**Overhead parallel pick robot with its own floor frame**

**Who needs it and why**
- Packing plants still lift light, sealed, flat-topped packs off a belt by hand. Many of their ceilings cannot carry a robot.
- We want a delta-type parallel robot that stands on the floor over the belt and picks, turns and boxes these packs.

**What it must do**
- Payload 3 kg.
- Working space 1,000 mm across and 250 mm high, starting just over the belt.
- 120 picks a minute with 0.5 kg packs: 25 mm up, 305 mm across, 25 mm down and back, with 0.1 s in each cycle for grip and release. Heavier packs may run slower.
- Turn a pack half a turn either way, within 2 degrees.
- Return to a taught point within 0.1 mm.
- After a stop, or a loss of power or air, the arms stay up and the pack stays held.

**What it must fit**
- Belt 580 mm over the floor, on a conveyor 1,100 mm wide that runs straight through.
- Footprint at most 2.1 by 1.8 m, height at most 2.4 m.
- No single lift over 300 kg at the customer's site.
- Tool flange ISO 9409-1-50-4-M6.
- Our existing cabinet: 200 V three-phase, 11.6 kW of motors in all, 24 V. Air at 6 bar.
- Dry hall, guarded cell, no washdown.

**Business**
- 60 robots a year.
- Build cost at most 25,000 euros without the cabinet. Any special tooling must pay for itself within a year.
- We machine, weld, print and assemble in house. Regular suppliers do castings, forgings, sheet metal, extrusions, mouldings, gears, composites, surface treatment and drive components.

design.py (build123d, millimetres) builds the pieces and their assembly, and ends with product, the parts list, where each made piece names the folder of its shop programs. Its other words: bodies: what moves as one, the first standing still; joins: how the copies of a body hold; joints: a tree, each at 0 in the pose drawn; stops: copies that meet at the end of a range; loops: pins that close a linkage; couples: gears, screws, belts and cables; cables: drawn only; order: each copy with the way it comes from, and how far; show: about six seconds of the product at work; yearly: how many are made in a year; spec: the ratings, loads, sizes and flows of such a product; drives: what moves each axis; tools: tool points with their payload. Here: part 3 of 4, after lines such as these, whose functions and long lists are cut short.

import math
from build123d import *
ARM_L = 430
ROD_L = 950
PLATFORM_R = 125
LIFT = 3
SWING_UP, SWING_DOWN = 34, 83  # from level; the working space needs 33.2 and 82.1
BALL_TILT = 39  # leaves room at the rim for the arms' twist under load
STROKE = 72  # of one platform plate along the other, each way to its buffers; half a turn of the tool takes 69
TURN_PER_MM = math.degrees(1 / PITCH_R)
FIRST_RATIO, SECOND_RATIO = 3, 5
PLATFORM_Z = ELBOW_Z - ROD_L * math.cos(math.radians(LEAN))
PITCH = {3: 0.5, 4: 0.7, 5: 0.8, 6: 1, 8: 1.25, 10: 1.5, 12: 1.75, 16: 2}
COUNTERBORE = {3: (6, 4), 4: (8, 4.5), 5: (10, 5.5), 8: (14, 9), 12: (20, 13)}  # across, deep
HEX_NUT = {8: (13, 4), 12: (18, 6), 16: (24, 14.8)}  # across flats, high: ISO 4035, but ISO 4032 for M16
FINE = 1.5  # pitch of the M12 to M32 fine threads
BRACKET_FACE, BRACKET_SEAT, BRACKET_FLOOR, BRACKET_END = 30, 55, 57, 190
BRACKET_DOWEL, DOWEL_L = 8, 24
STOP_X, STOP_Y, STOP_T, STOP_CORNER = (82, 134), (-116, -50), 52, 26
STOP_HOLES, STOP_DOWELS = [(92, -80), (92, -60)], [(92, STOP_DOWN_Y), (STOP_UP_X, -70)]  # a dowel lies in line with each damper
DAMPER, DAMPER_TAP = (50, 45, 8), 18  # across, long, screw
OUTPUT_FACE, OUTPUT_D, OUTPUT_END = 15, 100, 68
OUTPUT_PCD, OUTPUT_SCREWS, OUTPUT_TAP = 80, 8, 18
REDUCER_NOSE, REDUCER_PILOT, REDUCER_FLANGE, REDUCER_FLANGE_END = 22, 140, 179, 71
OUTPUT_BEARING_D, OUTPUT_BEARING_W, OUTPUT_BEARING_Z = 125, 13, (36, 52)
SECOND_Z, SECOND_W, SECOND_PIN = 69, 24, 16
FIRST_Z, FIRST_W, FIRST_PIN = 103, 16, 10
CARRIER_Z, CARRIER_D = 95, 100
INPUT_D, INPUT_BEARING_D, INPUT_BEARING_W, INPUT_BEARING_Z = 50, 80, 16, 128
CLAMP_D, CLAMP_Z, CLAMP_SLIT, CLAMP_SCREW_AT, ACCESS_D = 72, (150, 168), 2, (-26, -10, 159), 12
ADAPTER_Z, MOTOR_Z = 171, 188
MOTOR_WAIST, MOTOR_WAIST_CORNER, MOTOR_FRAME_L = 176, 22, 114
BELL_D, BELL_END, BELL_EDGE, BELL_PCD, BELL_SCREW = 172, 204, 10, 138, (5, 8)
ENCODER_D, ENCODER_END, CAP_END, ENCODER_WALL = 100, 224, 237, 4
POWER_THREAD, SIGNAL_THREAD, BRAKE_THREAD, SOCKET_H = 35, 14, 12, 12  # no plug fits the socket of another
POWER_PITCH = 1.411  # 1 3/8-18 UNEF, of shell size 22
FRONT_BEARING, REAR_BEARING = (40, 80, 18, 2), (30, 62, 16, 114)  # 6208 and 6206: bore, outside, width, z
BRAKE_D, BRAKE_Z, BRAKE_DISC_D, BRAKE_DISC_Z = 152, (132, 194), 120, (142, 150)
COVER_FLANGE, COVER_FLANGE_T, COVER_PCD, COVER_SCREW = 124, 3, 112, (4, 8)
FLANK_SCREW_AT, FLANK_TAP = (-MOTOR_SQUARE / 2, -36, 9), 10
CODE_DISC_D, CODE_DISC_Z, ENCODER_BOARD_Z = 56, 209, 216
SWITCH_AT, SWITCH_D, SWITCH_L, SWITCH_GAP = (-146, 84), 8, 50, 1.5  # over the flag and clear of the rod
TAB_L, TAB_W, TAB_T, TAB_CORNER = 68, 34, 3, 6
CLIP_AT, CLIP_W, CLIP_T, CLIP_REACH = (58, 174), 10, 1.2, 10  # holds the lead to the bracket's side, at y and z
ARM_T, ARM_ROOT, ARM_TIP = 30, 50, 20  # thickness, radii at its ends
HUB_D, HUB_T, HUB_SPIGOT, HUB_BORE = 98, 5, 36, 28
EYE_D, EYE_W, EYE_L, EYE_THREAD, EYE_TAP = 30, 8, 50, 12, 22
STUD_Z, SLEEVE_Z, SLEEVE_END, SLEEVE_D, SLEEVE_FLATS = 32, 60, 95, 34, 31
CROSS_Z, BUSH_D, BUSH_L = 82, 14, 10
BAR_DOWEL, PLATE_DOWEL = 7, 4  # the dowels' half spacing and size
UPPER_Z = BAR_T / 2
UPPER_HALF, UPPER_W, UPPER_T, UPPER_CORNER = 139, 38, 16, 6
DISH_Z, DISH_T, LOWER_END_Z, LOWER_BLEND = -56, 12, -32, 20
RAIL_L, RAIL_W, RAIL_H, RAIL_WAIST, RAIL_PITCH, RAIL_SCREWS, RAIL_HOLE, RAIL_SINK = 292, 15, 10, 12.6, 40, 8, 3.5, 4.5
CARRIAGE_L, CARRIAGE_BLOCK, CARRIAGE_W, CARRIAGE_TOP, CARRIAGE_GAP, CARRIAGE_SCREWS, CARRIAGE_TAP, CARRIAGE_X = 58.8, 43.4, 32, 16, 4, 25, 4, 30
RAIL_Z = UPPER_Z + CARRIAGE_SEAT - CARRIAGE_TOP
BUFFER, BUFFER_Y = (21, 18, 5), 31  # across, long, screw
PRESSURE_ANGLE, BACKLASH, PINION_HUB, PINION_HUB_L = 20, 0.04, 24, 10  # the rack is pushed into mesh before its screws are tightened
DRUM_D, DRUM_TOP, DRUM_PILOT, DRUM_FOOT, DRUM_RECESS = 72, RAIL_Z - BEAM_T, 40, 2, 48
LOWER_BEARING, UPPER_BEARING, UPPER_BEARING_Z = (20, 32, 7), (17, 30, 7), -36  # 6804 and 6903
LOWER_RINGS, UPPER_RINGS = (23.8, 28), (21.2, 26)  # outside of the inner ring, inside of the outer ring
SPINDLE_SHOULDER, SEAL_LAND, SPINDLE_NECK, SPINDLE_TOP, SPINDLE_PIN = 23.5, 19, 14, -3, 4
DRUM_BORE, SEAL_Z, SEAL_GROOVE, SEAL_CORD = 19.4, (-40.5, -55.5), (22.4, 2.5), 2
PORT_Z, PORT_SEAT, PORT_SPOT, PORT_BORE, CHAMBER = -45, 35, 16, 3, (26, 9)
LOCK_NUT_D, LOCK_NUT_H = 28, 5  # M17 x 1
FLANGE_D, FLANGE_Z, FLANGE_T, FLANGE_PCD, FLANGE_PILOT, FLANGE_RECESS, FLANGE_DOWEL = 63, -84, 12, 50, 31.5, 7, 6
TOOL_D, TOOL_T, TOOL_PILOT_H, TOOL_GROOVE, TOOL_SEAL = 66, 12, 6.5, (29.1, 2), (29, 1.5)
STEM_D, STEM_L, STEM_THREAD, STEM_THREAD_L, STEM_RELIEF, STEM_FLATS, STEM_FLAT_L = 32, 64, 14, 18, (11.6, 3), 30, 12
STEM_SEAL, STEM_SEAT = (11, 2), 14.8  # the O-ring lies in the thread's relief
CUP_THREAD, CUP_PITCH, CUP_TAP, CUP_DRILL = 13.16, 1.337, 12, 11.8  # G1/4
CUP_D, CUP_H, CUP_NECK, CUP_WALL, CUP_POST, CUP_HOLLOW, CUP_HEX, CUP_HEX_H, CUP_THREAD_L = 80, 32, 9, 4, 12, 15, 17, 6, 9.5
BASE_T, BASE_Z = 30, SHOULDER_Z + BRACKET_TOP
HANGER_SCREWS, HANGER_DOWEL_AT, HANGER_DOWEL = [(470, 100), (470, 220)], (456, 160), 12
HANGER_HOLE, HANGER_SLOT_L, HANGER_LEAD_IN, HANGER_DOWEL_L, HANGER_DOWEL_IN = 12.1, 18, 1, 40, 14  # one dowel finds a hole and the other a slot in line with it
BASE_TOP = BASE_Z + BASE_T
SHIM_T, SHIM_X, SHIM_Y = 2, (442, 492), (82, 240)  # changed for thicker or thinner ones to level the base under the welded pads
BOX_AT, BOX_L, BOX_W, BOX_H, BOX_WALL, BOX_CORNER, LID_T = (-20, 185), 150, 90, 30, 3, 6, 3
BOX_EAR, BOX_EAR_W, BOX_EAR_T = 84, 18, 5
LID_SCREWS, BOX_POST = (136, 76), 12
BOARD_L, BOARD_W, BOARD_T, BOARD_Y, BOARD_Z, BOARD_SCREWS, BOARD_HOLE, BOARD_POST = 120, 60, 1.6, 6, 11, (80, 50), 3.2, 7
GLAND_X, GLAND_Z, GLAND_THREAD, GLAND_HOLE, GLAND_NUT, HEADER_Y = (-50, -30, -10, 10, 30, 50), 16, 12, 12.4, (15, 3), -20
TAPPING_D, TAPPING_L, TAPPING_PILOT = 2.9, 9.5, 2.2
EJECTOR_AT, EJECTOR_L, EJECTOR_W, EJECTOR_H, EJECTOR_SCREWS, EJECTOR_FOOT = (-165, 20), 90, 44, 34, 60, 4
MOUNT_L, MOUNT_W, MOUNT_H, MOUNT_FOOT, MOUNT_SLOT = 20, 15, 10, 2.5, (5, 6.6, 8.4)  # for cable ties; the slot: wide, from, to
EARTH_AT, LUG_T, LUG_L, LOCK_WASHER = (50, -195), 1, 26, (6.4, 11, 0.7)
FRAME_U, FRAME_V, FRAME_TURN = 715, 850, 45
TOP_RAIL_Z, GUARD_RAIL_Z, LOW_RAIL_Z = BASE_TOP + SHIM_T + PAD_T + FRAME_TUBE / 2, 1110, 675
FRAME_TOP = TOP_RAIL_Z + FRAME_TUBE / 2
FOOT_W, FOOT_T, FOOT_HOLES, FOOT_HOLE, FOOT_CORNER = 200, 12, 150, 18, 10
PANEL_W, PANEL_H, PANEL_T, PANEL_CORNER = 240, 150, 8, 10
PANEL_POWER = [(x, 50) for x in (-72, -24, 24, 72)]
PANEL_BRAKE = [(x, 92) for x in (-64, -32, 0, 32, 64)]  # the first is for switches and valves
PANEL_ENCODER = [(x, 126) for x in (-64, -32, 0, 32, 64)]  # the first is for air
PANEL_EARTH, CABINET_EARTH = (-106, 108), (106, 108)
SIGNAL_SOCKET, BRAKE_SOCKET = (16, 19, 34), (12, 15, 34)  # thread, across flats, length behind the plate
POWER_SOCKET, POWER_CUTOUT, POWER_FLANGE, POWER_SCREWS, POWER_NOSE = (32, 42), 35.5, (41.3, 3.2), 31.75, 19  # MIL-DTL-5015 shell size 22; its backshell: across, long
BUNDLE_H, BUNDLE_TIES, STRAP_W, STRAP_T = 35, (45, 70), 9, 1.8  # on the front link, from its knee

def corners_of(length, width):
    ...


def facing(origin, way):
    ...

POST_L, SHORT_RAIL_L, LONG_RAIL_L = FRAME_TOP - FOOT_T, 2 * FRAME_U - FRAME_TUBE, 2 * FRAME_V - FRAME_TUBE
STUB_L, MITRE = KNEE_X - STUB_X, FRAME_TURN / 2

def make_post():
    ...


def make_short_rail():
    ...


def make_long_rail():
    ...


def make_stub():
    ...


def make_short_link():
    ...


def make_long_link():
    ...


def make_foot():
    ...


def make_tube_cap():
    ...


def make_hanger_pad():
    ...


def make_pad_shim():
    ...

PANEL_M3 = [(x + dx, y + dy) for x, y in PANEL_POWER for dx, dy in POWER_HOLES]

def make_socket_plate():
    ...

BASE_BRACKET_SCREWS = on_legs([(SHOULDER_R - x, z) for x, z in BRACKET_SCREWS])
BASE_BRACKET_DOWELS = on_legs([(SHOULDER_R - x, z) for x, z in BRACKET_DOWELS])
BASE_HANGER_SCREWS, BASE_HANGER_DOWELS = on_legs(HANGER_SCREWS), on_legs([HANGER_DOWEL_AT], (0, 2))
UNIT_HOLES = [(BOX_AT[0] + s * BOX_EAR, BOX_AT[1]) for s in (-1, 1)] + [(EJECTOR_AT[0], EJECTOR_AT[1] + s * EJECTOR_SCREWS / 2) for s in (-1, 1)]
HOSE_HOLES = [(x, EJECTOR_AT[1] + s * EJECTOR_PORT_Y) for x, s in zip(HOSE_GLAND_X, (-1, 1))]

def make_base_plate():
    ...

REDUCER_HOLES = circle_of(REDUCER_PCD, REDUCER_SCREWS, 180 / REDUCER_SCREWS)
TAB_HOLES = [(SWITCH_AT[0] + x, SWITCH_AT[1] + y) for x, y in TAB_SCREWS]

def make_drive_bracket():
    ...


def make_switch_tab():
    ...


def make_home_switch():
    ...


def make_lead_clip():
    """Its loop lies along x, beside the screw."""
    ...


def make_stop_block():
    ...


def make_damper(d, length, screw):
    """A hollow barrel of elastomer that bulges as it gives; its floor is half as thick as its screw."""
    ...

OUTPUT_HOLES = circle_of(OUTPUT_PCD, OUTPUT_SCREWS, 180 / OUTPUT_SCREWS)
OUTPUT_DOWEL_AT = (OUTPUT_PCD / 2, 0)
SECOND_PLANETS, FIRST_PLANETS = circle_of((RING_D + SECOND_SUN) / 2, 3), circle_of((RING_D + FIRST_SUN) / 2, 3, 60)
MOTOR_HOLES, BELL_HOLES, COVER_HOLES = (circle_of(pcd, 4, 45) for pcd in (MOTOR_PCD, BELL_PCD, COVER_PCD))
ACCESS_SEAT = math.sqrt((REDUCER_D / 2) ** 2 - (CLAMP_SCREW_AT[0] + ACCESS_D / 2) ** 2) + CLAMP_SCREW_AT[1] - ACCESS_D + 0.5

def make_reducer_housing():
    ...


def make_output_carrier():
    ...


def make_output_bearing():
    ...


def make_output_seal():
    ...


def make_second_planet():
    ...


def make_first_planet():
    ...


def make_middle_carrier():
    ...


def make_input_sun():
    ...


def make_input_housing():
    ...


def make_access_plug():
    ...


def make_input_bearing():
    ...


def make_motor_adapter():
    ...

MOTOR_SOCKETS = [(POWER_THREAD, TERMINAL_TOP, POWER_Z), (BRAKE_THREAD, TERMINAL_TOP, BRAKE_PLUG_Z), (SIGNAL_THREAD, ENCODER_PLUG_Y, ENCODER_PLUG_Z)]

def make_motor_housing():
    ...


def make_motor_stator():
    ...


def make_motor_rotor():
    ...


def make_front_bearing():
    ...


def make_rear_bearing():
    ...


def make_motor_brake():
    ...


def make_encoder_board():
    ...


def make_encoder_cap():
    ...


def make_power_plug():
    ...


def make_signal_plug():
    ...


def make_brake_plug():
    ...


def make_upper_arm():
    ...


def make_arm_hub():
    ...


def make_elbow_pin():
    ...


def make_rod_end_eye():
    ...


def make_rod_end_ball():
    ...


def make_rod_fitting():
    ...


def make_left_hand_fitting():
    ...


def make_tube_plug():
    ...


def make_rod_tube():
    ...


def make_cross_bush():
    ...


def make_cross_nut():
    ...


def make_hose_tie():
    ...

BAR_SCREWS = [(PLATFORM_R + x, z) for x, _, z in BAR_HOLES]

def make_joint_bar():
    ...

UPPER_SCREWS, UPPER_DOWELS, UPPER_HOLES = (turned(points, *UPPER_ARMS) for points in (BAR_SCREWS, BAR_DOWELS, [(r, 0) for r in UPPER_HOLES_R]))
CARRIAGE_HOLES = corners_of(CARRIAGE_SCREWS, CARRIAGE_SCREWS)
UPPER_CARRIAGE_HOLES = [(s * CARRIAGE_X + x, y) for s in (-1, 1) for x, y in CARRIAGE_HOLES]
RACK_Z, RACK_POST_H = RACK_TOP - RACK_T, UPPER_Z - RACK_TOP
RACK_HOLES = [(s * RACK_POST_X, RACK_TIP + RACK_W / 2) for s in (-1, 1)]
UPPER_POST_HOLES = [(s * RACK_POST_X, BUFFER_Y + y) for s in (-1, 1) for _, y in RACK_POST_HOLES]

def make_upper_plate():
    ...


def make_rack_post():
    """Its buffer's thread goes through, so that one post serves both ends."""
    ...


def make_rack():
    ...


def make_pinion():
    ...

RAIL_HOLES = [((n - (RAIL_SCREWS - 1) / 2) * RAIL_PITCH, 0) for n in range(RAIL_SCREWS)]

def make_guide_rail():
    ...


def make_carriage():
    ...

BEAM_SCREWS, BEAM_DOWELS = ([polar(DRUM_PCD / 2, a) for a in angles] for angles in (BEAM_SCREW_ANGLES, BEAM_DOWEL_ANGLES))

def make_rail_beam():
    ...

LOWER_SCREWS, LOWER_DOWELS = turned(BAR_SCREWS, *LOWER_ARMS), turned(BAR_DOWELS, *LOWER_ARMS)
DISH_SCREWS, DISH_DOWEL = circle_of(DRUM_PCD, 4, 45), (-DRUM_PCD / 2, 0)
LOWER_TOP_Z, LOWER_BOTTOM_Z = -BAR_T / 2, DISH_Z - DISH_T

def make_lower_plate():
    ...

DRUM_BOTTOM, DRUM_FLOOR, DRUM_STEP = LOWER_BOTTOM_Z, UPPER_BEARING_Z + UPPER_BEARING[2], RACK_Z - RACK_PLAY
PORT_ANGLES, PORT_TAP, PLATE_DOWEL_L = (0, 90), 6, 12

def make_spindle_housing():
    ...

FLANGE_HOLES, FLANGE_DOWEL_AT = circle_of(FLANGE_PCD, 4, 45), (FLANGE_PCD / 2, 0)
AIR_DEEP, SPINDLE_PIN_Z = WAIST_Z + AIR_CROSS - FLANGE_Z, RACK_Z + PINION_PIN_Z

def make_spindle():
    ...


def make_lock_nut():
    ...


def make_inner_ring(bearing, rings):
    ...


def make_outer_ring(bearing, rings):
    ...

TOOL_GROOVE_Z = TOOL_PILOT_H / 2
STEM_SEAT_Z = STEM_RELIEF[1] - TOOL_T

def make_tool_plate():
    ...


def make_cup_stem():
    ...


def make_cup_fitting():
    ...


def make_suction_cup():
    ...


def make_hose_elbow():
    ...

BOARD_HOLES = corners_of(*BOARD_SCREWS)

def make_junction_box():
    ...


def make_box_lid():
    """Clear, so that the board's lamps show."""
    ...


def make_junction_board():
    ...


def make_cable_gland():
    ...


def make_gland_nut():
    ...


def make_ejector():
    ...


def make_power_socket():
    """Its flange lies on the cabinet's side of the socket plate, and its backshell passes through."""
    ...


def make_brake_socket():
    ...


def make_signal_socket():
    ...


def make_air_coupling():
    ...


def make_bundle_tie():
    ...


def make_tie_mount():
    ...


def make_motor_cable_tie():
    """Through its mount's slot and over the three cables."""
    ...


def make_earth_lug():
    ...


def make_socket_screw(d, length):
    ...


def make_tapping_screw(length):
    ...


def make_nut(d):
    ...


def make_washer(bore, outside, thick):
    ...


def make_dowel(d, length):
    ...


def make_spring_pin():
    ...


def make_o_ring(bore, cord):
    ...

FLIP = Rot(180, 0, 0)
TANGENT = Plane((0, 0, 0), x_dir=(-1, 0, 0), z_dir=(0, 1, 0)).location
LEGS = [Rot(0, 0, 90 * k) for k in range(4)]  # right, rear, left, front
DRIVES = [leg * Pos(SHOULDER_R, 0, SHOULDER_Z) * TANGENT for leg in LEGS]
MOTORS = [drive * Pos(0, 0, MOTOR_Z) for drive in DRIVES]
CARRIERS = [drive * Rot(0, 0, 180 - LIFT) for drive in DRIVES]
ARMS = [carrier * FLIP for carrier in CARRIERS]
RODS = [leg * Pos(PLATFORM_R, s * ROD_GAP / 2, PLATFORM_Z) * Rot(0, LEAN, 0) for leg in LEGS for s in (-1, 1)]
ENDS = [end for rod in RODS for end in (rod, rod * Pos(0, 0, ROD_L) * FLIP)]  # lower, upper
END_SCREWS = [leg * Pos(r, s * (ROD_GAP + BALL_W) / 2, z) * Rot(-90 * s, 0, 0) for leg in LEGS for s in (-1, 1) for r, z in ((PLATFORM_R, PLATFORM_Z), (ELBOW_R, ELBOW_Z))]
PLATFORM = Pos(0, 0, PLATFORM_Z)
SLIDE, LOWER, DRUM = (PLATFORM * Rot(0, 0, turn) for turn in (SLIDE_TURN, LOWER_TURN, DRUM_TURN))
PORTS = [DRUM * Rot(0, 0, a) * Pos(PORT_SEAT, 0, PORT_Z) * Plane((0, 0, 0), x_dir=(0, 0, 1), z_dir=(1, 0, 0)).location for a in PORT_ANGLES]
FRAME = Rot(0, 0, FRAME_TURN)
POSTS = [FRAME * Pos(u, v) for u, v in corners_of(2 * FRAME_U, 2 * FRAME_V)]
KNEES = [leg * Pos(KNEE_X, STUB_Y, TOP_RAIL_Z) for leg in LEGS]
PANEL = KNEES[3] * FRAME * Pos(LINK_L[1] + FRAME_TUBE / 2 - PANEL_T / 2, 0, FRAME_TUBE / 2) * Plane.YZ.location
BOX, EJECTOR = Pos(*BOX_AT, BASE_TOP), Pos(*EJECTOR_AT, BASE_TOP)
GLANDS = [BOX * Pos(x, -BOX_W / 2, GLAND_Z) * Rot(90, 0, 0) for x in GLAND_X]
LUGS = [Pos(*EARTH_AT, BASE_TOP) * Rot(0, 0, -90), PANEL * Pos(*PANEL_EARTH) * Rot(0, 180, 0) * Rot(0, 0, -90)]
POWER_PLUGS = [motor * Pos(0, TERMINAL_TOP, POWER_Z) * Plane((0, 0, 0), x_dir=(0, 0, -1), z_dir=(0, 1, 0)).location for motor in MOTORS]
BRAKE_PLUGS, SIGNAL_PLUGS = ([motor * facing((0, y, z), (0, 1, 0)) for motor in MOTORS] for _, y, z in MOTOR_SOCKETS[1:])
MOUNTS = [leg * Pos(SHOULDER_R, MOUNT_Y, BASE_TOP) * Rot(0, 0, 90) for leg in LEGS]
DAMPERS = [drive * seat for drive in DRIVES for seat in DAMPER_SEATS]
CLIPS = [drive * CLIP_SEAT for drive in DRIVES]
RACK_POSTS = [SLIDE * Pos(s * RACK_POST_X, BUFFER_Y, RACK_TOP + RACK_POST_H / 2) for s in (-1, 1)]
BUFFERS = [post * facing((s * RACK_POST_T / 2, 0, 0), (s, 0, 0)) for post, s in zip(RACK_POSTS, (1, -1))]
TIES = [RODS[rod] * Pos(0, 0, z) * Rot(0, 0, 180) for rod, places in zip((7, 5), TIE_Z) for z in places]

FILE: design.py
if __name__ == "__main__":
    post, foot, tube_cap, short_rail, long_rail, stub, hanger_pad = make_post(), make_foot(), make_tube_cap(), make_short_rail(), make_long_rail(), make_stub(), make_hanger_pad()
    short_link, long_link, drive_bracket, switch_tab, home_switch, lead_clip = make_short_link(), make_long_link(), make_drive_bracket(), make_switch_tab(), make_home_switch(), make_lead_clip()
    reducer_housing, output_carrier, output_bearing, output_seal = make_reducer_housing(), make_output_carrier(), make_output_bearing(), make_output_seal()
    second_planet, middle_carrier, first_planet, input_sun = make_second_planet(), make_middle_carrier(), make_first_planet(), make_input_sun()
    input_housing, input_bearing, motor_adapter, access_plug = make_input_housing(), make_input_bearing(), make_motor_adapter(), make_access_plug()
    motor_housing, motor_stator, motor_rotor, front_bearing, rear_bearing = make_motor_housing(), make_motor_stator(), make_motor_rotor(), make_front_bearing(), make_rear_bearing()
    motor_brake, encoder_board, encoder_cap, power_plug, signal_plug = make_motor_brake(), make_encoder_board(), make_encoder_cap(), make_power_plug(), make_signal_plug()
    upper_arm, arm_hub, elbow_pin, rod_tube, rod_fitting = make_upper_arm(), make_arm_hub(), make_elbow_pin(), make_rod_tube(), make_rod_fitting()
    rod_end_eye, rod_end_ball, cross_bush, cross_nut, hose_tie = make_rod_end_eye(), make_rod_end_ball(), make_cross_bush(), make_cross_nut(), make_hose_tie()
    left_hand_fitting, tube_plug, stop_block, pad_shim, tie_mount = make_left_hand_fitting(), make_tube_plug(), make_stop_block(), make_pad_shim(), make_tie_mount()
    joint_bar, carriage, rack_post, guide_buffer, stop_damper, hose_elbow = make_joint_bar(), make_carriage(), make_rack_post(), make_damper(*BUFFER), make_damper(*DAMPER), make_hose_elbow()
    brake_plug, brake_socket, motor_cable_tie, rotary_seal = make_brake_plug(), make_brake_socket(), make_motor_cable_tie(), make_o_ring(SEAL_LAND, SEAL_CORD)
    cable_gland, power_socket, signal_socket, earth_lug, bundle_tie = make_cable_gland(), make_power_socket(), make_signal_socket(), make_earth_lug(), make_bundle_tie()
    m3x10, m3x12, m4x10, m4x12, m5x12, m5x16, m5x25, m5x45 = (make_socket_screw(*size) for size in ((3, 10), (3, 12), (4, 10), (4, 12), (5, 12), (5, 16), (5, 25), (5, 45)))
    m6x10, m6x20, m8x20, m8x30, m8x40, m8x50 = (make_socket_screw(*size) for size in ((6, 10), (6, 20), (8, 20), (8, 30), (8, 40), (8, 50)))
    m12x35, m12x70, m12x130, m16x55, cover_screw = (make_socket_screw(*size) for size in ((12, 35), (12, 70), (12, 130), (16, 55), COVER_SCREW))
    m8_nut, m12_nut, m16_nut, m16_washer = make_nut(8), make_nut(12), make_nut(16), make_washer(17, 30, 3)
    lock_washer, gland_nut, bell_screw, tapping_screw = make_washer(*LOCK_WASHER), make_gland_nut(), make_socket_screw(*BELL_SCREW), make_tapping_screw(TAPPING_L)
    small_dowel, dowel, hanger_dowel = make_dowel(PLATE_DOWEL, PLATE_DOWEL_L), make_dowel(BRACKET_DOWEL, DOWEL_L), make_dowel(HANGER_DOWEL, HANGER_DOWEL_L)
    assembly = Compound(children=[
        *[place * foot for place in POSTS],  # Foot
        *[place * Pos(0, 0, FOOT_T) * Rot(0, -90, 0) * post for place in POSTS],  # Post
        *[FRAME * Pos(-SHORT_RAIL_L / 2, v, z) * short_rail for z in (GUARD_RAIL_Z, TOP_RAIL_Z) for v in (-FRAME_V, FRAME_V)],  # Short rail
        *[FRAME * Pos(u, -LONG_RAIL_L / 2, z) * Rot(0, 0, 90) * long_rail for z in (LOW_RAIL_Z, TOP_RAIL_Z) for u in (-FRAME_U, FRAME_U)],  # Long rail
        *[knee * FRAME * short_link for knee in KNEES[0::2]],  # Short link
        *[knee * FRAME * long_link for knee in KNEES[1::2]],  # Long link
        *[knee * Pos(-STUB_L, 0) * stub for knee in KNEES],  # Stub
        *[place * Pos(0, 0, FRAME_TOP) * tube_cap for place in POSTS],  # Tube cap
        *[knee * Pos(-STUB_L, 0) * Rot(0, -90, 0) * tube_cap for knee in KNEES],  # Tube cap
        *[leg * Pos(0, 0, BASE_TOP + SHIM_T) * hanger_pad for leg in LEGS],  # Hanger pad
        *[leg * Pos(0, 0, BASE_TOP) * pad_shim for leg in LEGS],  # Pad shim
        PANEL * make_socket_plate(),  # Socket plate-1
        *[PANEL * Pos(x, y) * FLIP * power_socket for x, y in PANEL_POWER],  # Power socket
        *[PANEL * Pos(x, y, PANEL_T + POWER_FLANGE[1]) * m3x10 for x, y in PANEL_M3],  # Socket screw
        PANEL * Pos(*PANEL_BRAKE[0]) * FLIP * signal_socket,  # Supply inlet-1
        *[PANEL * Pos(x, y) * FLIP * brake_socket for x, y in PANEL_BRAKE[1:]],  # Brake socket
        *[PANEL * Pos(x, y) * FLIP * signal_socket for x, y in PANEL_ENCODER[1:]],  # Signal socket
        PANEL * Pos(*PANEL_ENCODER[0]) * FLIP * make_air_coupling(),  # Air coupling-1
        *[KNEES[3] * FRAME * Pos(x, 0) * bundle_tie for x in BUNDLE_TIES],  # Bundle tie
        *[place * earth_lug for place in LUGS],  # Earth lug
        *[place * Pos(0, 0, LUG_T) * lock_washer for place in LUGS],  # Earth washer
        *[place * Pos(0, 0, LUG_T + LOCK_WASHER[2]) * m6x10 for place in LUGS],  # Earth screw
        PANEL * Pos(*CABINET_EARTH, PANEL_T) * lock_washer,  # Earth washer-3
        PANEL * Pos(*CABINET_EARTH, PANEL_T + LOCK_WASHER[2]) * m6x10,  # Earth screw-3
        Pos(0, 0, BASE_Z) * make_base_plate(),  # Base plate-1
        *[Pos(x, y, BASE_Z) * FLIP * m16_washer for x, y in BASE_HANGER_SCREWS],  # Hanger washer
        *[Pos(x, y, BASE_Z - 3) * FLIP * m16x55 for x, y in BASE_HANGER_SCREWS],  # Hanger screw
        *[Pos(x, y, BASE_TOP - HANGER_DOWEL_IN) * hanger_dowel for x, y in BASE_HANGER_DOWELS],  # Hanger dowel
        *[drive * drive_bracket for drive in DRIVES],  # Drive bracket
        *[Pos(x, y, BASE_TOP - COUNTERBORE[12][1]) * m12x35 for x, y in BASE_BRACKET_SCREWS],  # Bracket screw
        *[Pos(x, y, BASE_Z - DOWEL_L / 2) * dowel for x, y in BASE_BRACKET_DOWELS],  # Bracket dowel
        *[drive * reducer_housing for drive in DRIVES],  # Reducer housing
        *[drive * Pos(0, 0, REDUCER_NOSE) * output_seal for drive in DRIVES],  # Output seal
        *[drive * Pos(0, 0, z) * output_bearing for drive in DRIVES for z in OUTPUT_BEARING_Z],  # Output bearing
        *[carrier * output_carrier for carrier in CARRIERS],  # Output carrier
        *[carrier * Pos(x, y, SECOND_Z) * second_planet for carrier in CARRIERS for x, y in SECOND_PLANETS],  # Second planet
        *[drive * middle_carrier for drive in DRIVES],  # Middle carrier
        *[drive * Pos(x, y, FIRST_Z) * first_planet for drive in DRIVES for x, y in FIRST_PLANETS],  # First planet
        *[drive * input_sun for drive in DRIVES],  # Input sun
        *[drive * input_housing for drive in DRIVES],  # Input housing
        *[drive * Pos(0, 0, INPUT_BEARING_Z) * input_bearing for drive in DRIVES],  # Input bearing
        *[drive * Pos(0, 0, ADAPTER_Z) * motor_adapter for drive in DRIVES],  # Motor adapter
        *[drive * Pos(x, y, BRACKET_FACE + COUNTERBORE[8][1]) * FLIP * m8x30 for drive in DRIVES for x, y in REDUCER_HOLES],  # Reducer screw
        *[motor * motor_housing for motor in MOTORS],  # Motor housing
        *[motor * motor_stator for motor in MOTORS],  # Motor stator
        *[motor * motor_rotor for motor in MOTORS],  # Motor rotor
        *[motor * Pos(0, 0, FRONT_BEARING[3]) * front_bearing for motor in MOTORS],  # Motor front bearing
        *[motor * Pos(0, 0, REAR_BEARING[3]) * rear_bearing for motor in MOTORS],  # Motor rear bearing
        *[motor * motor_brake for motor in MOTORS],  # Motor brake
        *[motor * Pos(0, 0, ENCODER_BOARD_Z) * encoder_board for motor in MOTORS],  # Encoder board
        *[motor * Pos(0, 0, ENCODER_END) * encoder_cap for motor in MOTORS],  # Encoder cap
        *[motor * Pos(x, y, BELL_END) * bell_screw for motor in MOTORS for x, y in BELL_HOLES],  # Bell screw
        *[motor * Pos(x, y, BELL_END + COVER_FLANGE_T) * cover_screw for motor in MOTORS for x, y in COVER_HOLES],  # Cover screw
        *[motor * facing(FLANK_SCREW_AT, (-1, 0, 0)) * bell_screw for motor in MOTORS],  # Flank screw
        *[motor * Pos(x, y, MOTOR_FRAME_L) * m12x130 for motor in MOTORS for x, y in MOTOR_HOLES],  # Motor screw
        *[drive * facing(CLAMP_SCREW_AT, (0, -1, 0)) * m6x20 for drive in DRIVES],  # Clamp screw
        *[drive * facing(CLAMP_SCREW_AT, (0, -1, 0)) * Pos(0, 0, ACCESS_SEAT) * access_plug for drive in DRIVES],  # Access plug
        *[place * power_plug for place in POWER_PLUGS],  # Power plug
        *[place * signal_plug for place in SIGNAL_PLUGS],  # Signal plug
        *[place * brake_plug for place in BRAKE_PLUGS],  # Brake plug
        *[drive * stop_block for drive in DRIVES],  # Stop block
        *[drive * Pos(x, y, BRACKET_FACE - DOWEL_L / 2) * dowel for drive in DRIVES for x, y in STOP_DOWELS],  # Stop dowel

        *[drive * Pos(x, y, BRACKET_FACE - STOP_T) * FLIP * m12x70 for drive in DRIVES for x, y in STOP_HOLES],  # Stop screw
        *[place * stop_damper for place in DAMPERS],  # Stop damper
        *[place * Pos(0, 0, DAMPER[2] / 2) * m8x20 for place in DAMPERS],  # Damper screw
        *[place * lead_clip for place in CLIPS],  # Lead clip
        *[place * Pos(0, 0, 2 * CLIP_T) * m4x10 for place in CLIPS],  # Clip screw
        *[drive * Pos(*SWITCH_AT, BRACKET_FACE - TAB_T) * switch_tab for drive in DRIVES],  # Switch tab
        *[drive * Pos(x, y, BRACKET_FACE - TAB_T) * FLIP * m4x12 for drive in DRIVES for x, y in TAB_HOLES],  # Tab screw
        *[drive * Pos(*SWITCH_AT, ARM_T / 2 + SWITCH_GAP) * home_switch for drive in DRIVES],  # Home switch
        *[drive * Pos(*SWITCH_AT, z) * m8_nut for drive in DRIVES for z in (BRACKET_FACE, BRACKET_FACE - TAB_T - HEX_NUT[8][1])],  # Switch nut
        *[arm * upper_arm for arm in ARMS],  # Upper arm
        *[arm * Pos(0, 0, ARM_T / 2) * arm_hub for arm in ARMS],  # Arm hub
        *[arm * Pos(x, y, ARM_T / 2 + HUB_T) * m8x50 for arm in ARMS for x, y in OUTPUT_HOLES],  # Hub screw
        *[carrier * Pos(*OUTPUT_DOWEL_AT, OUTPUT_FACE - DOWEL_L / 2) * dowel for carrier in CARRIERS],  # Arm dowel
        *[carrier * Pos(ARM_L, 0) * elbow_pin for carrier in CARRIERS],  # Elbow pin
        *[arm * Pos(ARM_L, 0, ARM_T / 2) * m16_nut for arm in ARMS],  # Elbow nut
        *[rod * rod_tube for rod in RODS],  # Rod tube
        *[end * tube_plug for end in ENDS],  # Tube plug
        *[end * rod_fitting for end in ENDS[0::2]],  # Rod fitting
        *[end * left_hand_fitting for end in ENDS[1::2]],  # Left-hand fitting
        *[end * Pos(SLEEVE_FLATS / 2, 0, CROSS_Z) * Rot(0, 90, 0) * cross_bush for end in ENDS],  # Cross bush
        *[end * Pos(-SLEEVE_FLATS / 2, 0, CROSS_Z) * Rot(0, -90, 0) * cross_nut for end in ENDS],  # Cross nut
        *[end * Pos(SLEEVE_FLATS / 2 + BUSH_L - COUNTERBORE[5][1], 0, CROSS_Z) * Rot(0, 90, 0) * m5x45 for end in ENDS],  # Cross screw
        *[end * Pos(0, 0, EYE_L) * m12_nut for end in ENDS[0::2]],  # Rod nut
        *[end * rod_end_eye for end in ENDS[0::2]],  # Rod end eye
        *[end * rod_end_ball for end in ENDS[0::2]],  # Rod end ball
        *[end * Pos(0, 0, EYE_L) * m12_nut for end in ENDS[1::2]],  # Left-hand nut
        *[end * rod_end_eye for end in ENDS[1::2]],  # Left-hand eye
        *[end * rod_end_ball for end in ENDS[1::2]],  # Left-hand ball
        *[place * m8x40 for place in END_SCREWS],  # Rod end screw
        *[place * hose_tie for place in TIES],  # Hose tie
        *[leg * Pos(PLATFORM_R, 0, PLATFORM_Z) * TANGENT * joint_bar for leg in LEGS],  # Joint bar
        SLIDE * Pos(0, 0, UPPER_Z) * make_upper_plate(),  # Upper plate-1
        LOWER * make_lower_plate(),  # Lower plate-1
        *[SLIDE * Pos(x, y, UPPER_Z + UPPER_T - COUNTERBORE[5][1]) * m5x25 for x, y in UPPER_SCREWS],  # Bar screw
        *[LOWER * Pos(x, y, LOWER_END_Z + COUNTERBORE[5][1]) * FLIP * m5x25 for x, y in LOWER_SCREWS],  # Bar screw
        *[place * Pos(x, y, z - PLATE_DOWEL_L / 2) * small_dowel for place, z, holes in ((SLIDE, UPPER_Z, UPPER_DOWELS), (LOWER, LOWER_TOP_Z, LOWER_DOWELS)) for x, y in holes],  # Plate dowel
        LOWER * Pos(*DISH_DOWEL, DISH_Z - PLATE_DOWEL_L / 2) * small_dowel,  # Plate dowel-9
        DRUM * make_spindle_housing(),  # Spindle housing-1
        *[LOWER * Pos(x, y, LOWER_BOTTOM_Z + COUNTERBORE[5][1]) * FLIP * m5x16 for x, y in DISH_SCREWS],  # Housing screw
        *[PLATFORM * Pos(0, 0, z) * rotary_seal for z in SEAL_Z],  # Rotary seal
        PLATFORM * Pos(0, 0, DRUM_BOTTOM) * make_outer_ring(LOWER_BEARING, LOWER_RINGS),  # Bearing outer ring-1
        PLATFORM * Pos(0, 0, DRUM_BOTTOM) * make_inner_ring(LOWER_BEARING, LOWER_RINGS),  # Bearing inner ring-1
        PLATFORM * Pos(0, 0, UPPER_BEARING_Z) * make_outer_ring(UPPER_BEARING, UPPER_RINGS),  # Upper outer ring-1
        PLATFORM * Pos(0, 0, UPPER_BEARING_Z) * make_inner_ring(UPPER_BEARING, UPPER_RINGS),  # Upper inner ring-1
        *[place * hose_elbow for place in PORTS],  # Hose elbow
        PLATFORM * make_spindle(),  # Spindle-1
        PLATFORM * Pos(0, 0, DRUM_FLOOR) * make_lock_nut(),  # Lock nut-1
        PLATFORM * Pos(0, 0, RACK_Z) * make_pinion(),  # Pinion-1
        PLATFORM * Pos(PINION_HUB / 2, 0, SPINDLE_PIN_Z) * Rot(0, 90, 0) * make_spring_pin(),  # Spring pin-1
        SLIDE * make_rail_beam(),  # Rail beam-1
        *[SLIDE * Pos(x, y, DRUM_TOP - PLATE_DOWEL_L / 2) * small_dowel for x, y in BEAM_DOWELS],  # Beam dowel
        *[SLIDE * Pos(x, y, RAIL_Z - COUNTERBORE[5][1]) * m5x16 for x, y in BEAM_SCREWS],  # Beam screw
        SLIDE * Pos(0, 0, RAIL_Z) * make_guide_rail(),  # Guide rail-1
        *[SLIDE * Pos(x, y, RAIL_Z + RAIL_H - RAIL_SINK) * m3x12 for x, y in RAIL_HOLES],  # Rail screw
        *[SLIDE * Pos(s * CARRIAGE_X, 0, RAIL_Z) * carriage for s in (-1, 1)],  # Carriage
        *[SLIDE * Pos(x, y, UPPER_Z + UPPER_T - COUNTERBORE[3][1]) * m3x12 for x, y in UPPER_CARRIAGE_HOLES],  # Carriage screw
        *[place * rack_post for place in RACK_POSTS],  # Rack post
        *[SLIDE * Pos(x, y, UPPER_Z + UPPER_T) * m5x25 for x, y in UPPER_POST_HOLES],  # Post screw
        *[place * guide_buffer for place in BUFFERS],  # Guide buffer
        *[place * Pos(0, 0, BUFFER[2] / 2) * m5x12 for place in BUFFERS],  # Buffer screw
        SLIDE * Pos(0, 0, RACK_Z) * make_rack(),  # Rack-1
        *[SLIDE * Pos(x, y, RACK_Z + COUNTERBORE[4][1]) * FLIP * m4x10 for x, y in RACK_HOLES],  # Rack screw
        PLATFORM * Pos(0, 0, FLANGE_Z) * make_tool_plate(),  # Tool plate-1
        PLATFORM * Pos(0, 0, FLANGE_Z + TOOL_GROOVE_Z) * make_o_ring(*TOOL_SEAL),  # Tool seal-1
        PLATFORM * Pos(*FLANGE_DOWEL_AT, FLANGE_Z - 8) * make_dowel(FLANGE_DOWEL, 16),  # Tool dowel-1
        *[PLATFORM * Pos(x, y, FLANGE_Z - TOOL_T) * FLIP * m6x20 for x, y in FLANGE_HOLES],  # Tool screw
        PLATFORM * Pos(0, 0, FLANGE_Z - TOOL_T) * make_cup_stem(),  # Cup stem-1
        PLATFORM * Pos(0, 0, FLANGE_Z - TOOL_T + STEM_RELIEF[1] / 2) * make_o_ring(*STEM_SEAL),  # Stem seal-1
        PLATFORM * Pos(0, 0, FLANGE_Z - TOOL_T - STEM_L) * make_cup_fitting(),  # Cup fitting-1
        PLATFORM * Pos(0, 0, FLANGE_Z - TOOL_T - STEM_L) * make_suction_cup(),  # Suction cup-1
        BOX * make_junction_box(),  # Junction box-1
        BOX * Pos(0, 0, BOX_H) * make_box_lid(),  # Box lid-1
        BOX * Pos(0, BOARD_Y, BOARD_Z) * make_junction_board(),  # Junction board-1
        *[BOX * Pos(x, y + BOARD_Y, BOARD_Z + BOARD_T) * tapping_screw for x, y in BOARD_HOLES],  # Board screw
        *[BOX * Pos(x, y, BOX_H + LID_T) * tapping_screw for x, y in corners_of(*LID_SCREWS)],  # Lid screw
        *[place * cable_gland for place in GLANDS],  # Cable gland
        *[place * Pos(0, 0, -BOX_WALL) * FLIP * gland_nut for place in GLANDS],  # Gland nut
        EJECTOR * make_ejector(),  # Vacuum ejector-1
        *[Pos(x, y, BASE_TOP + t) * m4x12 for (x, y), t in zip(UNIT_HOLES, (BOX_EAR_T, BOX_EAR_T, EJECTOR_FOOT, EJECTOR_FOOT))],  # Unit screw
        *[place * tie_mount for place in MOUNTS],  # Tie mount
        *[place * Pos(0, 0, MOUNT_FOOT) * m4x12 for place in MOUNTS],  # Mount screw
        *[place * motor_cable_tie for place in MOUNTS],  # Motor cable tie
        *[Pos(x, y, BASE_Z) * FLIP * cable_gland for x, y in HOSE_HOLES],  # Hose gland
    ])


# ==== the product

def point(place, *xyz):
    return [round(v, 3) for v in (place * Pos(*xyz)).position]


def way(place, *xyz):
    return [round(v, 6) for v in (place * Pos(*xyz)).position - place.position]


def copies(name, k=0, count=1):
    """The k-th set of count copies of a piece."""
    return [f"{name}-{k * count + n + 1}" for n in range(count)]


def made(folder, material, finish, **more):
    return {"folder": folder, "material": material, "finish": finish, **more}


def bought(name, material, finish, grams, *threads, **more):
    return {"bought": name, "material": material, "finish": finish, "grams": grams, **({"threads": list(threads)} if threads else {}), **more}


def thread(male, d, pitch, start, end):
    return {"male": male, "d": d, "pitch": pitch, "from": list(start), "to": list(end)}


def tapped(d, holes, z0, z1):
    return [thread(False, d, PITCH[d], (x, y, z0), (x, y, z1)) for x, y in holes]


def panel_thread(d):
    return thread(True, d, FINE, (0, 0, 0), (0, 0, -PANEL_T - SOCKET_H))


STEEL, WHITE, BLACK = "mild steel S235", "#dfe5da paint", "#161616 paint"
AL6061, AL7075 = "aluminium 6061-T6", "aluminium 7075-T6"
MOTOR = "AC servo motor 2.9 kW, 200 V, 18.6 N m, 1500 rpm, flange 180, with 24 V brake and 20-bit multi-turn absolute encoder"
REDUCER = "planetary reducer 140, two stages, 15:1, flange output, 1 arcmin, 1900 N m in an emergency stop, with adapter for motor flange 180"
ROD_END, LEFT_ROD_END = (f"wide-angle female rod end M12, {hand}-hand, bore 8, tilt {BALL_TILT} deg, 12 kN" for hand in ("right", "left"))
EYE_TAPPED = thread(False, EYE_THREAD, PITCH[EYE_THREAD], (0, 0, EYE_L), (0, 0, EYE_L - EYE_TAP))
GUIDE = "profile rail and two carriages, miniature 15, long, preloaded, rail 292 long, 6.37 kN each"
CUP = "vacuum suction cup 80 mm, bell-shaped, nitrile, G1/4 male, 170 N"
PIECES = {
    **{name: made(name.lower().replace(" ", "_"), STEEL, WHITE) for name in
       ("Foot", "Post", "Short rail", "Long rail", "Short link", "Long link", "Stub", "Tube cap", "Hanger pad", "Socket plate")},
    "Pad shim": made("pad_shim", "stainless steel 304", "stainless steel"),
    "Base plate": made("base_plate", AL6061, BLACK),
    "Drive bracket": made("drive_bracket", "aluminium A356", BLACK),
    "Stop block": made("stop_block", AL6061, "black anodised"),
    "Switch tab": made("switch_tab", STEEL, BLACK),
    "Upper arm": made("upper_arm", AL7075, "aluminium"),
    "Arm hub": made("arm_hub", AL7075, "aluminium"),
    "Elbow pin": made("elbow_pin", "stainless steel 303", "stainless steel"),
    "Rod fitting": made("rod_fitting", AL7075, "aluminium"),
    "Left-hand fitting": made("left_hand_fitting", AL7075, "aluminium"),
    "Tube plug": made("tube_plug", AL6061, "aluminium"),
    "Cross bush": made("cross_bush", AL6061, "aluminium"),
    "Cross nut": made("cross_nut", AL6061, "aluminium"),
    "Joint bar": made("joint_bar", AL7075, "aluminium"),
    "Upper plate": made("upper_plate", AL7075, "aluminium"),
    "Lower plate": made("lower_plate", AL6061, "black anodised"),
    "Spindle housing": made("spindle_housing", AL7075, "aluminium"),
    "Spindle": made("spindle", AL7075, "dark grey anodised"),
    "Rail beam": made("rail_beam", AL7075, "black anodised"),
    "Rack post": made("rack_post", AL7075, "aluminium"),
    "Rack": made("rack", "steel C45", "blackened steel"),
    "Pinion": made("pinion", "alloy steel 42CrMo4", "blackened steel"),
    "Tool plate": made("tool_plate", AL6061, "aluminium", threads=[thread(False, STEM_THREAD, FINE, (0, 0, STEM_SEAT_Z), (0, 0, TOOL_PILOT_H))]),
    "Cup stem": made("cup_stem", AL6061, "black anodised", threads=[thread(True, STEM_THREAD, FINE, (0, 0, STEM_RELIEF[1]), (0, 0, STEM_THREAD_L))]),
    "Junction box": made("junction_box", "PA12", "black plastic"),
    "Box lid": made("box_lid", "acrylic", "clear"),
    "Junction board": made("junction_board", "FR4", "green"),
    "Motor housing": bought(MOTOR, "aluminium", BLACK, 5200, *tapped(BELL_SCREW[0], BELL_HOLES, BELL_END, BRAKE_Z[1]),
                            *tapped(COVER_SCREW[0], COVER_HOLES, BELL_END + COVER_FLANGE_T, BELL_END + COVER_FLANGE_T - FLANK_TAP),
                            thread(False, BELL_SCREW[0], PITCH[BELL_SCREW[0]], FLANK_SCREW_AT, (FLANK_SCREW_AT[0] + FLANK_TAP, *FLANK_SCREW_AT[1:])),
                            *[thread(True, d, pitch, (0, y, z), (0, y + SOCKET_H, z)) for (d, y, z), pitch in zip(MOTOR_SOCKETS, (POWER_PITCH, 1, 1))]),
    "Motor stator": bought(MOTOR, "steel", "copper", 6300),
    "Motor rotor": bought(MOTOR, "steel", "bright steel", 4400),
    "Motor front bearing": bought(MOTOR, "bearing steel", "ground steel", 370),
    "Motor rear bearing": bought(MOTOR, "bearing steel", "ground steel", 200),
    "Motor brake": bought(MOTOR, "steel", "zinc steel", 2850),
    "Encoder board": bought(MOTOR, "FR4", "green plastic", 40),
    "Encoder cap": bought(MOTOR, "aluminium", "aluminium", 140),
    "Reducer housing": bought(REDUCER, "steel", "#2a2a28 paint", 4500, *tapped(8, REDUCER_HOLES, BRACKET_SEAT, REDUCER_FLANGE_END)),
    "Output seal": bought(REDUCER, "nitrile rubber", "black rubber", 60),
    "Output bearing": bought(REDUCER, "bearing steel", "ground steel", 310),
    "Output carrier": bought(REDUCER, "steel", "bright steel", 3200, *tapped(8, OUTPUT_HOLES, OUTPUT_FACE, OUTPUT_FACE + OUTPUT_TAP)),
    "Second planet": bought(REDUCER, "steel", "grey steel", 200),
    "Middle carrier": bought(REDUCER, "steel", "bright steel", 570),
    "First planet": bought(REDUCER, "steel", "grey steel", 60),
    "Input sun": bought(REDUCER, "steel", "grey steel", 850, thread(False, 6, PITCH[6], *[(CLAMP_SCREW_AT[0], y, CLAMP_SCREW_AT[2]) for y in (CLAMP_SLIT / 2, CLAMP_D / 4)])),
    "Access plug": bought("push-in plug 12 mm, polyethylene", "polyethylene", "black plastic", 1),
    "Input housing": bought(REDUCER, "aluminium", "#4a4a44 paint", 850),
    "Input bearing": bought(REDUCER, "bearing steel", "ground steel", 260),
    "Motor adapter": bought(REDUCER, "aluminium", "aluminium", 1000, *tapped(12, MOTOR_HOLES, 0, MOTOR_Z - ADAPTER_Z)),
    "Power plug": bought("angled motor plug MS3108 22-22, keyed, 4 poles, 46 A, 73 A peak, with cable clamp", "aluminium", "#34382c paint", 130, thread(False, POWER_THREAD, POWER_PITCH, (0, 0, 0), (0, 0, SOCKET_H))),
    "Signal plug": bought("straight encoder plug, keyed, 10 poles, M14 x 1, 3 A", "brass", "brass", 35, thread(False, SIGNAL_THREAD, 1, (0, 0, 0), (0, 0, SOCKET_H))),
    "Brake plug": bought("straight brake plug, keyed, 2 poles, M12 x 1, 5 A", "brass", "brass", 28, thread(False, BRAKE_THREAD, 1, (0, 0, 0), (0, 0, SOCKET_H))),
    "Power socket": bought("square-flange wall connector MS3100 22-22 with backshell, keyed, 4 poles, 1 3/8-18 UNEF, 500 V, 46 A, 73 A peak", "aluminium", "#34382c paint", 110),
    "Brake socket": bought("M8 panel connector with backshell, keyed, 3 poles, M12 x 1.5, 30 V, 4 A", "brass", "nickel", 20, panel_thread(BRAKE_SOCKET[0])),
    "Signal socket": bought("M12 panel connector with backshell, keyed, 8 poles, M16 x 1.5, 30 V, 2 A", "brass", "nickel", 35, panel_thread(SIGNAL_SOCKET[0])),
    "Supply inlet": bought("M12 male panel inlet with backshell, keyed, 12 poles, M16 x 1.5, for the 24 V supply and signals, 1.5 A", "brass", "nickel", 35, panel_thread(SIGNAL_SOCKET[0])),
    "Air coupling": bought("push-in bulkhead union M16 x 1.5, 8 mm tube, 10 bar", "brass", "nickel", 35, panel_thread(SIGNAL_SOCKET[0])),
    "Earth lug": bought("tubular crimp lug, tinned copper, for 4 mm2 and an M6 stud", "copper", "tin", 3),
    "Earth washer": bought("toothed lock washer DIN 6798 A 6.4", "spring steel", "zinc steel", 0.4),
    "Gland nut": bought("brass lock nut for cable gland M12 x 1.5, 15 across flats", "brass", "nickel", 2, thread(False, GLAND_THREAD, FINE, (0, 0, 0), (0, 0, GLAND_NUT[1]))),
    "Home switch": bought("inductive switch M8 x 1, for all metals, 3 mm, PNP, 24 V, 10 mA, with lead", "stainless steel", "stainless steel", 18, thread(True, SWITCH_D, 1, (0, 0, 0), (0, 0, SWITCH_L))),
    "Lead clip": bought("nylon P-clip for a 4 mm cable, 10 wide, for M4", "pa66", "black plastic", 1),
    "Stop damper": bought("axial profile damper 50 x 45, stroke 22, 170 J, 238 J in an emergency stop, 16 kN", "TPE rubber", "black rubber", 75),
    "Guide buffer": bought("axial profile damper 21 x 18, stroke 9, 10 J, 16 J in an emergency stop, 2.5 kN", "TPE rubber", "black rubber", 5),
    "Rod tube": bought("carbon fibre tube 28 x 25, roll-wrapped, cut to 814 and cross-drilled", "carbon fibre", "#141414 plastic", 158),
    "Rod end eye": bought(ROD_END, "steel", "grey steel", 62, EYE_TAPPED),
    "Rod end ball": bought(ROD_END, "bearing steel", "chrome", 38),
    "Left-hand eye": bought(LEFT_ROD_END, "steel", "grey steel", 62, EYE_TAPPED),
    "Left-hand ball": bought(LEFT_ROD_END, "bearing steel", "chrome", 38),
    "Left-hand nut": bought("thin hexagon nut DIN 439 M12, left-hand", "steel", "zinc steel", 8, thread(False, EYE_THREAD, PITCH[EYE_THREAD], (0, 0, 0), (0, 0, HEX_NUT[12][1]))),
    **dict.fromkeys(("Hose tie", "Motor cable tie"), bought("cable tie 3.6 x 200, nylon, 180 N", "pa66", "black plastic", 1, flexible=True)),
    "Bundle tie": bought("heavy black cable tie, 9 wide, 500 long, 780 N, drawn round tube and cables", "pa66", "black plastic", 9),
    "Tie mount": bought("screw-down saddle for cable ties, 20 x 15 x 10, for M4", "pa66", "black plastic", 2),
    "Guide rail": bought(GUIDE, "bearing steel", "ground steel", 310),
    "Carriage": bought(GUIDE, "bearing steel", "ground steel", 92, *tapped(3, CARRIAGE_HOLES, CARRIAGE_TOP, CARRIAGE_TOP - CARRIAGE_TAP)),
    "Lock nut": bought("bearing lock nut M17 x 1, 28 x 5, self-locking", "steel", "blackened steel", 13, thread(False, UPPER_BEARING[0], 1, (0, 0, 0), (0, 0, LOCK_NUT_H))),
    "Spring pin": bought("slotted spring pin ISO 8752 4 x 24, heavy duty, 11.24 kN", "spring steel", "oiled spring steel", 1.4, flexible=True),
    "Hose elbow": bought("push-in elbow M5, 6 mm tube, swivelling, 10 bar", "brass", "nickel", 7, thread(True, 5, PITCH[5], (0, 0, 0), (0, 0, -4))),
    "Cup fitting": bought(CUP, "brass", "nickel", 25, thread(True, CUP_THREAD, CUP_PITCH, (0, 0, 0), (0, 0, CUP_THREAD_L))),
    "Suction cup": bought(CUP, "nitrile rubber", "black rubber", 28, flexible=True),
    "Vacuum ejector": bought("vacuum ejector unit with latching suction valve, blow-off valve, non-return valve, PNP vacuum switch and silencer, 24 V DC, 3.1 W, 6 bar", "aluminium", "dark grey plastic", 290),
    "Bearing outer ring": {"bought": "BEARING 6804"},
    "Bearing inner ring": {"bought": "BEARING 6804"},
    "Upper outer ring": {"bought": "BEARING 6903"},
    "Upper inner ring": {"bought": "BEARING 6903"},
    "Rotary seal": {"bought": "ORING 19x2"},
    "Tool seal": {"bought": "ORING 29x1.5"},
    "Stem seal": {"bought": "ORING 11x2"},
    "Cable gland": {"bought": "GLAND M12"},
    "Hose gland": {"bought": "GLAND M12"},
    "Board screw": {"bought": "TAPPING 2.9x9.5"},
    "Lid screw": {"bought": "TAPPING 2.9x9.5"},
    "Hanger washer": {"bought": "ISO7089 M16", "finish": "blackened steel"},
    "Switch nut": {"bought": "ISO4035 M8x1"},
    "Rod nut": {"bought": "ISO4035 M12"},
    "Elbow nut": {"bought": "ISO4032 M16x1.5"},
    **{name: {"bought": f"ISO2338 {size}"} for name, size in {
        "Hanger dowel": "12x40", "Bracket dowel": "8x24", "Arm dowel": "8x24", "Stop dowel": "8x24", "Plate dowel": "4x12", "Beam dowel": "4x12", "Tool dowel": "6x16"}.items()},
    # Every screw and nut on drives, arms, rods and platform is set in medium thread locker, and the cup's thread in sealant; neither is listed as a join
    **{name: {"bought": f"ISO4762 {size}", "finish": "zinc steel"} for name, size in {
        "Motor screw": "M12x130", "Bell screw": "M5x8", "Rod end screw": "M8x40", "Earth screw": "M6x10", "Unit screw": "M4x12", "Mount screw": "M4x12",
        "Cover screw": "M4x8", "Flank screw": "M5x8", "Clip screw": "M4x10", "Socket screw": "M3x10"}.items()},
    **{name: {"bought": f"ISO4762 {size}", "finish": "blackened steel"} for name, size in {
        "Hanger screw": "M16x55", "Bracket screw": "M12x35", "Reducer screw": "M8x30", "Stop screw": "M12x70", "Hub screw": "M8x50", "Tab screw": "M4x12", "Cross screw": "M5x45",
        "Bar screw": "M5x25", "Housing screw": "M5x16", "Tool screw": "M6x20", "Clamp screw": "M6x20", "Damper screw": "M8x20", "Beam screw": "M5x16", "Rail screw": "M3x12",
        "Carriage screw": "M3x12", "Post screw": "M5x25", "Buffer screw": "M5x12", "Rack screw": "M4x10"}.items()},
}

REDUCER_PARTS = {"Reducer housing": 1, "Output seal": 1, "Output bearing": 2, "Output carrier": 1, "Second planet": 3, "Middle carrier": 1, "First planet": 3,
                 "Input sun": 1, "Input housing": 1, "Input bearing": 1, "Motor adapter": 1}
MOTOR_PARTS = dict.fromkeys(("Motor housing", "Motor stator", "Motor rotor", "Motor front bearing", "Motor rear bearing", "Motor brake", "Encoder board", "Encoder cap"), 1)
ARM_PARTS = {"Upper arm": 1, "Arm hub": 1, "Hub screw": OUTPUT_SCREWS, "Arm dowel": 1, "Elbow pin": 1, "Elbow nut": 1, "Output carrier": 1, "Second planet": 3}
END_PARTS = [("Rod fitting", "Rod nut", "Rod end eye", "Rod end ball"), ("Left-hand fitting", "Left-hand nut", "Left-hand eye", "Left-hand ball")]  # lower, upper
ROD_PARTS = {**dict.fromkeys(("Rod tube", *END_PARTS[0][:3], *END_PARTS[1][:3]), 1), **dict.fromkeys(("Tube plug", "Cross bush", "Cross nut", "Cross screw"), 2)}
BAR_PARTS = {"Joint bar": 1, "Bar screw": len(BAR_SCREWS), "Plate dowel": 2}
WELDS = [*[(f"Foot-{n}", f"Post-{n}") for n in (1, 2, 3, 4)], *[(f"Tube cap-{n}", f"Post-{n}") for n in (1, 2, 3, 4)],
         *[(f"Short rail-{n + level}", f"Post-{p}") for level in (0, 2) for n, posts in ((1, (1, 3)), (2, (2, 4))) for p in posts],
         *[(f"Long rail-{n + level}", f"Post-{p}") for level in (0, 2) for n, posts in ((1, (1, 2)), (2, (3, 4))) for p in posts],
         ("Short link-1", "Long rail-4"), ("Long link-1", "Short rail-4"), ("Short link-2", "Long rail-3"), ("Long link-2", "Short rail-3"),
         *[(f"Stub-{n + 1}", other) for n, link in enumerate(("Short link-1", "Long link-1", "Short link-2", "Long link-2")) for other in (link, f"Tube cap-{n + 5}", f"Hanger pad-{n + 1}")],
         ("Socket plate-1", "Short rail-3")]


def set_of(parts, k):
    return [copy for name, count in parts.items() for copy in copies(name, k, count)]


def balls_of(legs, end):
    """Balls and their screws on those legs; end 0 is at the platform, 1 at the elbow."""
    return [copy for k in legs for n in (2 * k, 2 * k + 1) for copy in (f"{END_PARTS[end][3]}-{n + 1}", f"Rod end screw-{2 * n + end + 1}")]


BODIES = {
    "frame": ["Base plate-1"],
    **{f"arm {k + 1}": set_of(ARM_PARTS, k) + balls_of([k], 1) for k in range(4)},
    **{f"middle carrier {k + 1}": set_of({"Middle carrier": 1, "First planet": 3}, k) for k in range(4)},
    **{f"rotor {k + 1}": set_of({"Motor rotor": 1, "Input sun": 1, "Clamp screw": 1}, k) for k in range(4)},
    **{f"rod {n + 1}": set_of(ROD_PARTS, n) + {7: copies("Hose tie", 0, 2), 5: copies("Hose tie", 1, 2)}.get(n, []) for n in range(8)},
    "lower platform": ["Lower plate-1", "Plate dowel-9", *set_of(BAR_PARTS, 2), *set_of(BAR_PARTS, 3), *balls_of([2, 3], 0),
                       *set_of({"Housing screw": 4, "Beam screw": 4, "Rail screw": RAIL_SCREWS, **dict.fromkeys(("Rotary seal", "Hose elbow", "Beam dowel"), 2),
                                **dict.fromkeys(("Spindle housing", "Bearing outer ring", "Upper outer ring", "Rail beam", "Guide rail"), 1)}, 0)],
    "upper platform": ["Upper plate-1", "Rack-1", *set_of(BAR_PARTS, 0), *set_of(BAR_PARTS, 1), *balls_of([0, 1], 0),
                       *set_of({"Carriage screw": 8, "Post screw": 4, **dict.fromkeys(("Carriage", "Rack post", "Guide buffer", "Buffer screw", "Rack screw"), 2)}, 0)],
    "tool": set_of({"Tool screw": 4, **dict.fromkeys(("Spindle", "Bearing inner ring", "Upper inner ring", "Lock nut", "Pinion", "Spring pin", "Tool plate", "Tool seal", "Tool dowel",
                                                     "Cup stem", "Stem seal", "Cup fitting", "Suction cup"), 1)}, 0),
}
JOINS = [*[[a, b, "weld"] for a, b in WELDS],  # MAG fillet and butt welds
         *[[copy, f"Rod tube-{n + 1}", "glue"] for n in range(8) for copy in set_of({"Rod fitting": 1, "Left-hand fitting": 1, "Tube plug": 2}, n)],  # epoxy, cured in one jig
         *[[f"{name}-{n + 1}", f"Drive bracket-{n // 2 + 1}", "press"] for name in ("Bracket dowel", "Stop dowel") for n in range(8)],
         *[[f"Arm dowel-{k}", f"Upper arm-{k}", "press"] for k in (1, 2, 3, 4)],
         *[[f"Motor rotor-{k}", f"Input sun-{k}", "clamp"] for k in (1, 2, 3, 4)],
         *[[f"Access plug-{k}", f"Input housing-{k}", "press"] for k in (1, 2, 3, 4)],
         *[[f"Plate dowel-{n + 1}", f"Joint bar-{n // 2 + 1}", "press"] for n in range(8)],
         *[[copy, "Spindle housing-1", "press"] for copy in ("Plate dowel-9", "Beam dowel-1", "Beam dowel-2", "Bearing outer ring-1", "Upper outer ring-1")],
         ["Hanger dowel-1", "Hanger pad-1", "press"], ["Hanger dowel-2", "Hanger pad-3", "press"],
         ["Tool dowel-1", "Spindle-1", "press"], ["Spring pin-1", "Spindle-1", "press"], ["Spring pin-1", "Pinion-1", "press"],
         *[[f"Hose tie-{n + 1}", f"Rod tube-{(8, 6)[n // 2]}", "tie"] for n in range(4)], *[[tie, "Long link-2", "tie"] for tie in copies("Bundle tie", 0, 2)],
         *[[f"Motor cable tie-{k}", f"Tie mount-{k}", "tie"] for k in (1, 2, 3, 4)]]

TILTS = {"tilt": [-BALL_TILT, BALL_TILT], "lean": [-BALL_TILT, BALL_TILT]}
PLATE_OF = ["upper platform"] * 2 + ["lower platform"] * 2
JOINTS = [
    *[{"name": f"{name} {k + 1}", "type": "hinge", "on": "frame", "moves": f"{body} {k + 1}", "at": point(DRIVES[k], 0, 0, z), "axis": way(DRIVES[k], 0, 0, 1), **more}
      for name, body, z, more in (("shoulder", "arm", OUTPUT_BEARING_Z[1], {"range": [LIFT - SWING_UP, LIFT + SWING_DOWN]}), ("first stage", "middle carrier", CARRIER_Z, {}), ("motor", "rotor", MOTOR_Z, {}))
      for k in range(4)],
    *[{"name": f"elbow {n + 1}", "type": "ball", "on": f"arm {n // 2 + 1}", "moves": f"rod {n + 1}", "at": point(RODS[n], 0, 0, ROD_L), "axis": way(RODS[n], 0, 1, 0), "range": {**TILTS, "turn": [-100, 25]}} for n in range(8)],
    {"name": "wrist", "type": "ball", "on": "rod 8", "moves": "lower platform", "at": point(RODS[7], 0, 0, 0), "axis": way(RODS[7], 0, 1, 0), "range": {**TILTS, "turn": [-32, 50]}},
    {"name": "plate stroke", "type": "slide", "on": "lower platform", "moves": "upper platform", "at": point(SLIDE, 0, 0, RAIL_Z + RAIL_H / 2), "axis": way(SLIDE, 1, 0, 0), "range": [-STROKE, STROKE]},
    {"name": "tool turn", "type": "hinge", "on": "lower platform", "moves": "tool", "at": point(PLATFORM, 0, 0, PORT_Z), "axis": [0, 0, 1], "range": [-STROKE * TURN_PER_MM, STROKE * TURN_PER_MM]},
]
LOOPS = [{"between": [f"rod {n + 1}", PLATE_OF[n // 2]], "type": "ball", "at": point(RODS[n], 0, 0, 0), "axis": way(RODS[n], 0, 1, 0)} for n in range(7)]
COUPLES = [
    *[{"follows": f"first stage {k}", "drive": f"shoulder {k}", "ratio": SECOND_RATIO, "between": [f"Middle carrier-{k}", f"Output carrier-{k}"], "unit": True} for k in (1, 2, 3, 4)],
    *[{"follows": f"motor {k}", "drive": f"first stage {k}", "ratio": FIRST_RATIO, "between": [f"Input sun-{k}", f"Middle carrier-{k}"], "unit": True} for k in (1, 2, 3, 4)],
    {"follows": "tool turn", "drive": "plate stroke", "ratio": -TURN_PER_MM, "between": ["Pinion-1", "Rack-1"]},
]
GEARING = FIRST_RATIO * SECOND_RATIO
DRIVE_LIST = [{"joint": f"shoulder {k}", "by": [f"Motor stator-{k}", f"Motor rotor-{k}"], "rated": round(18.6 * GEARING * 0.95), "peak": round(45 * GEARING * 0.95),
               "speed": 1500 * 6 / GEARING, "brake": True} for k in (1, 2, 3, 4)]


def put(what, place, direction, travel):
    return {"put": [what] if isinstance(what, str) else what, "from": way(place, *direction), "travel": travel}


HERE, ABOVE, BELOW = Location(), (0, 0, 1), (0, 0, -1)
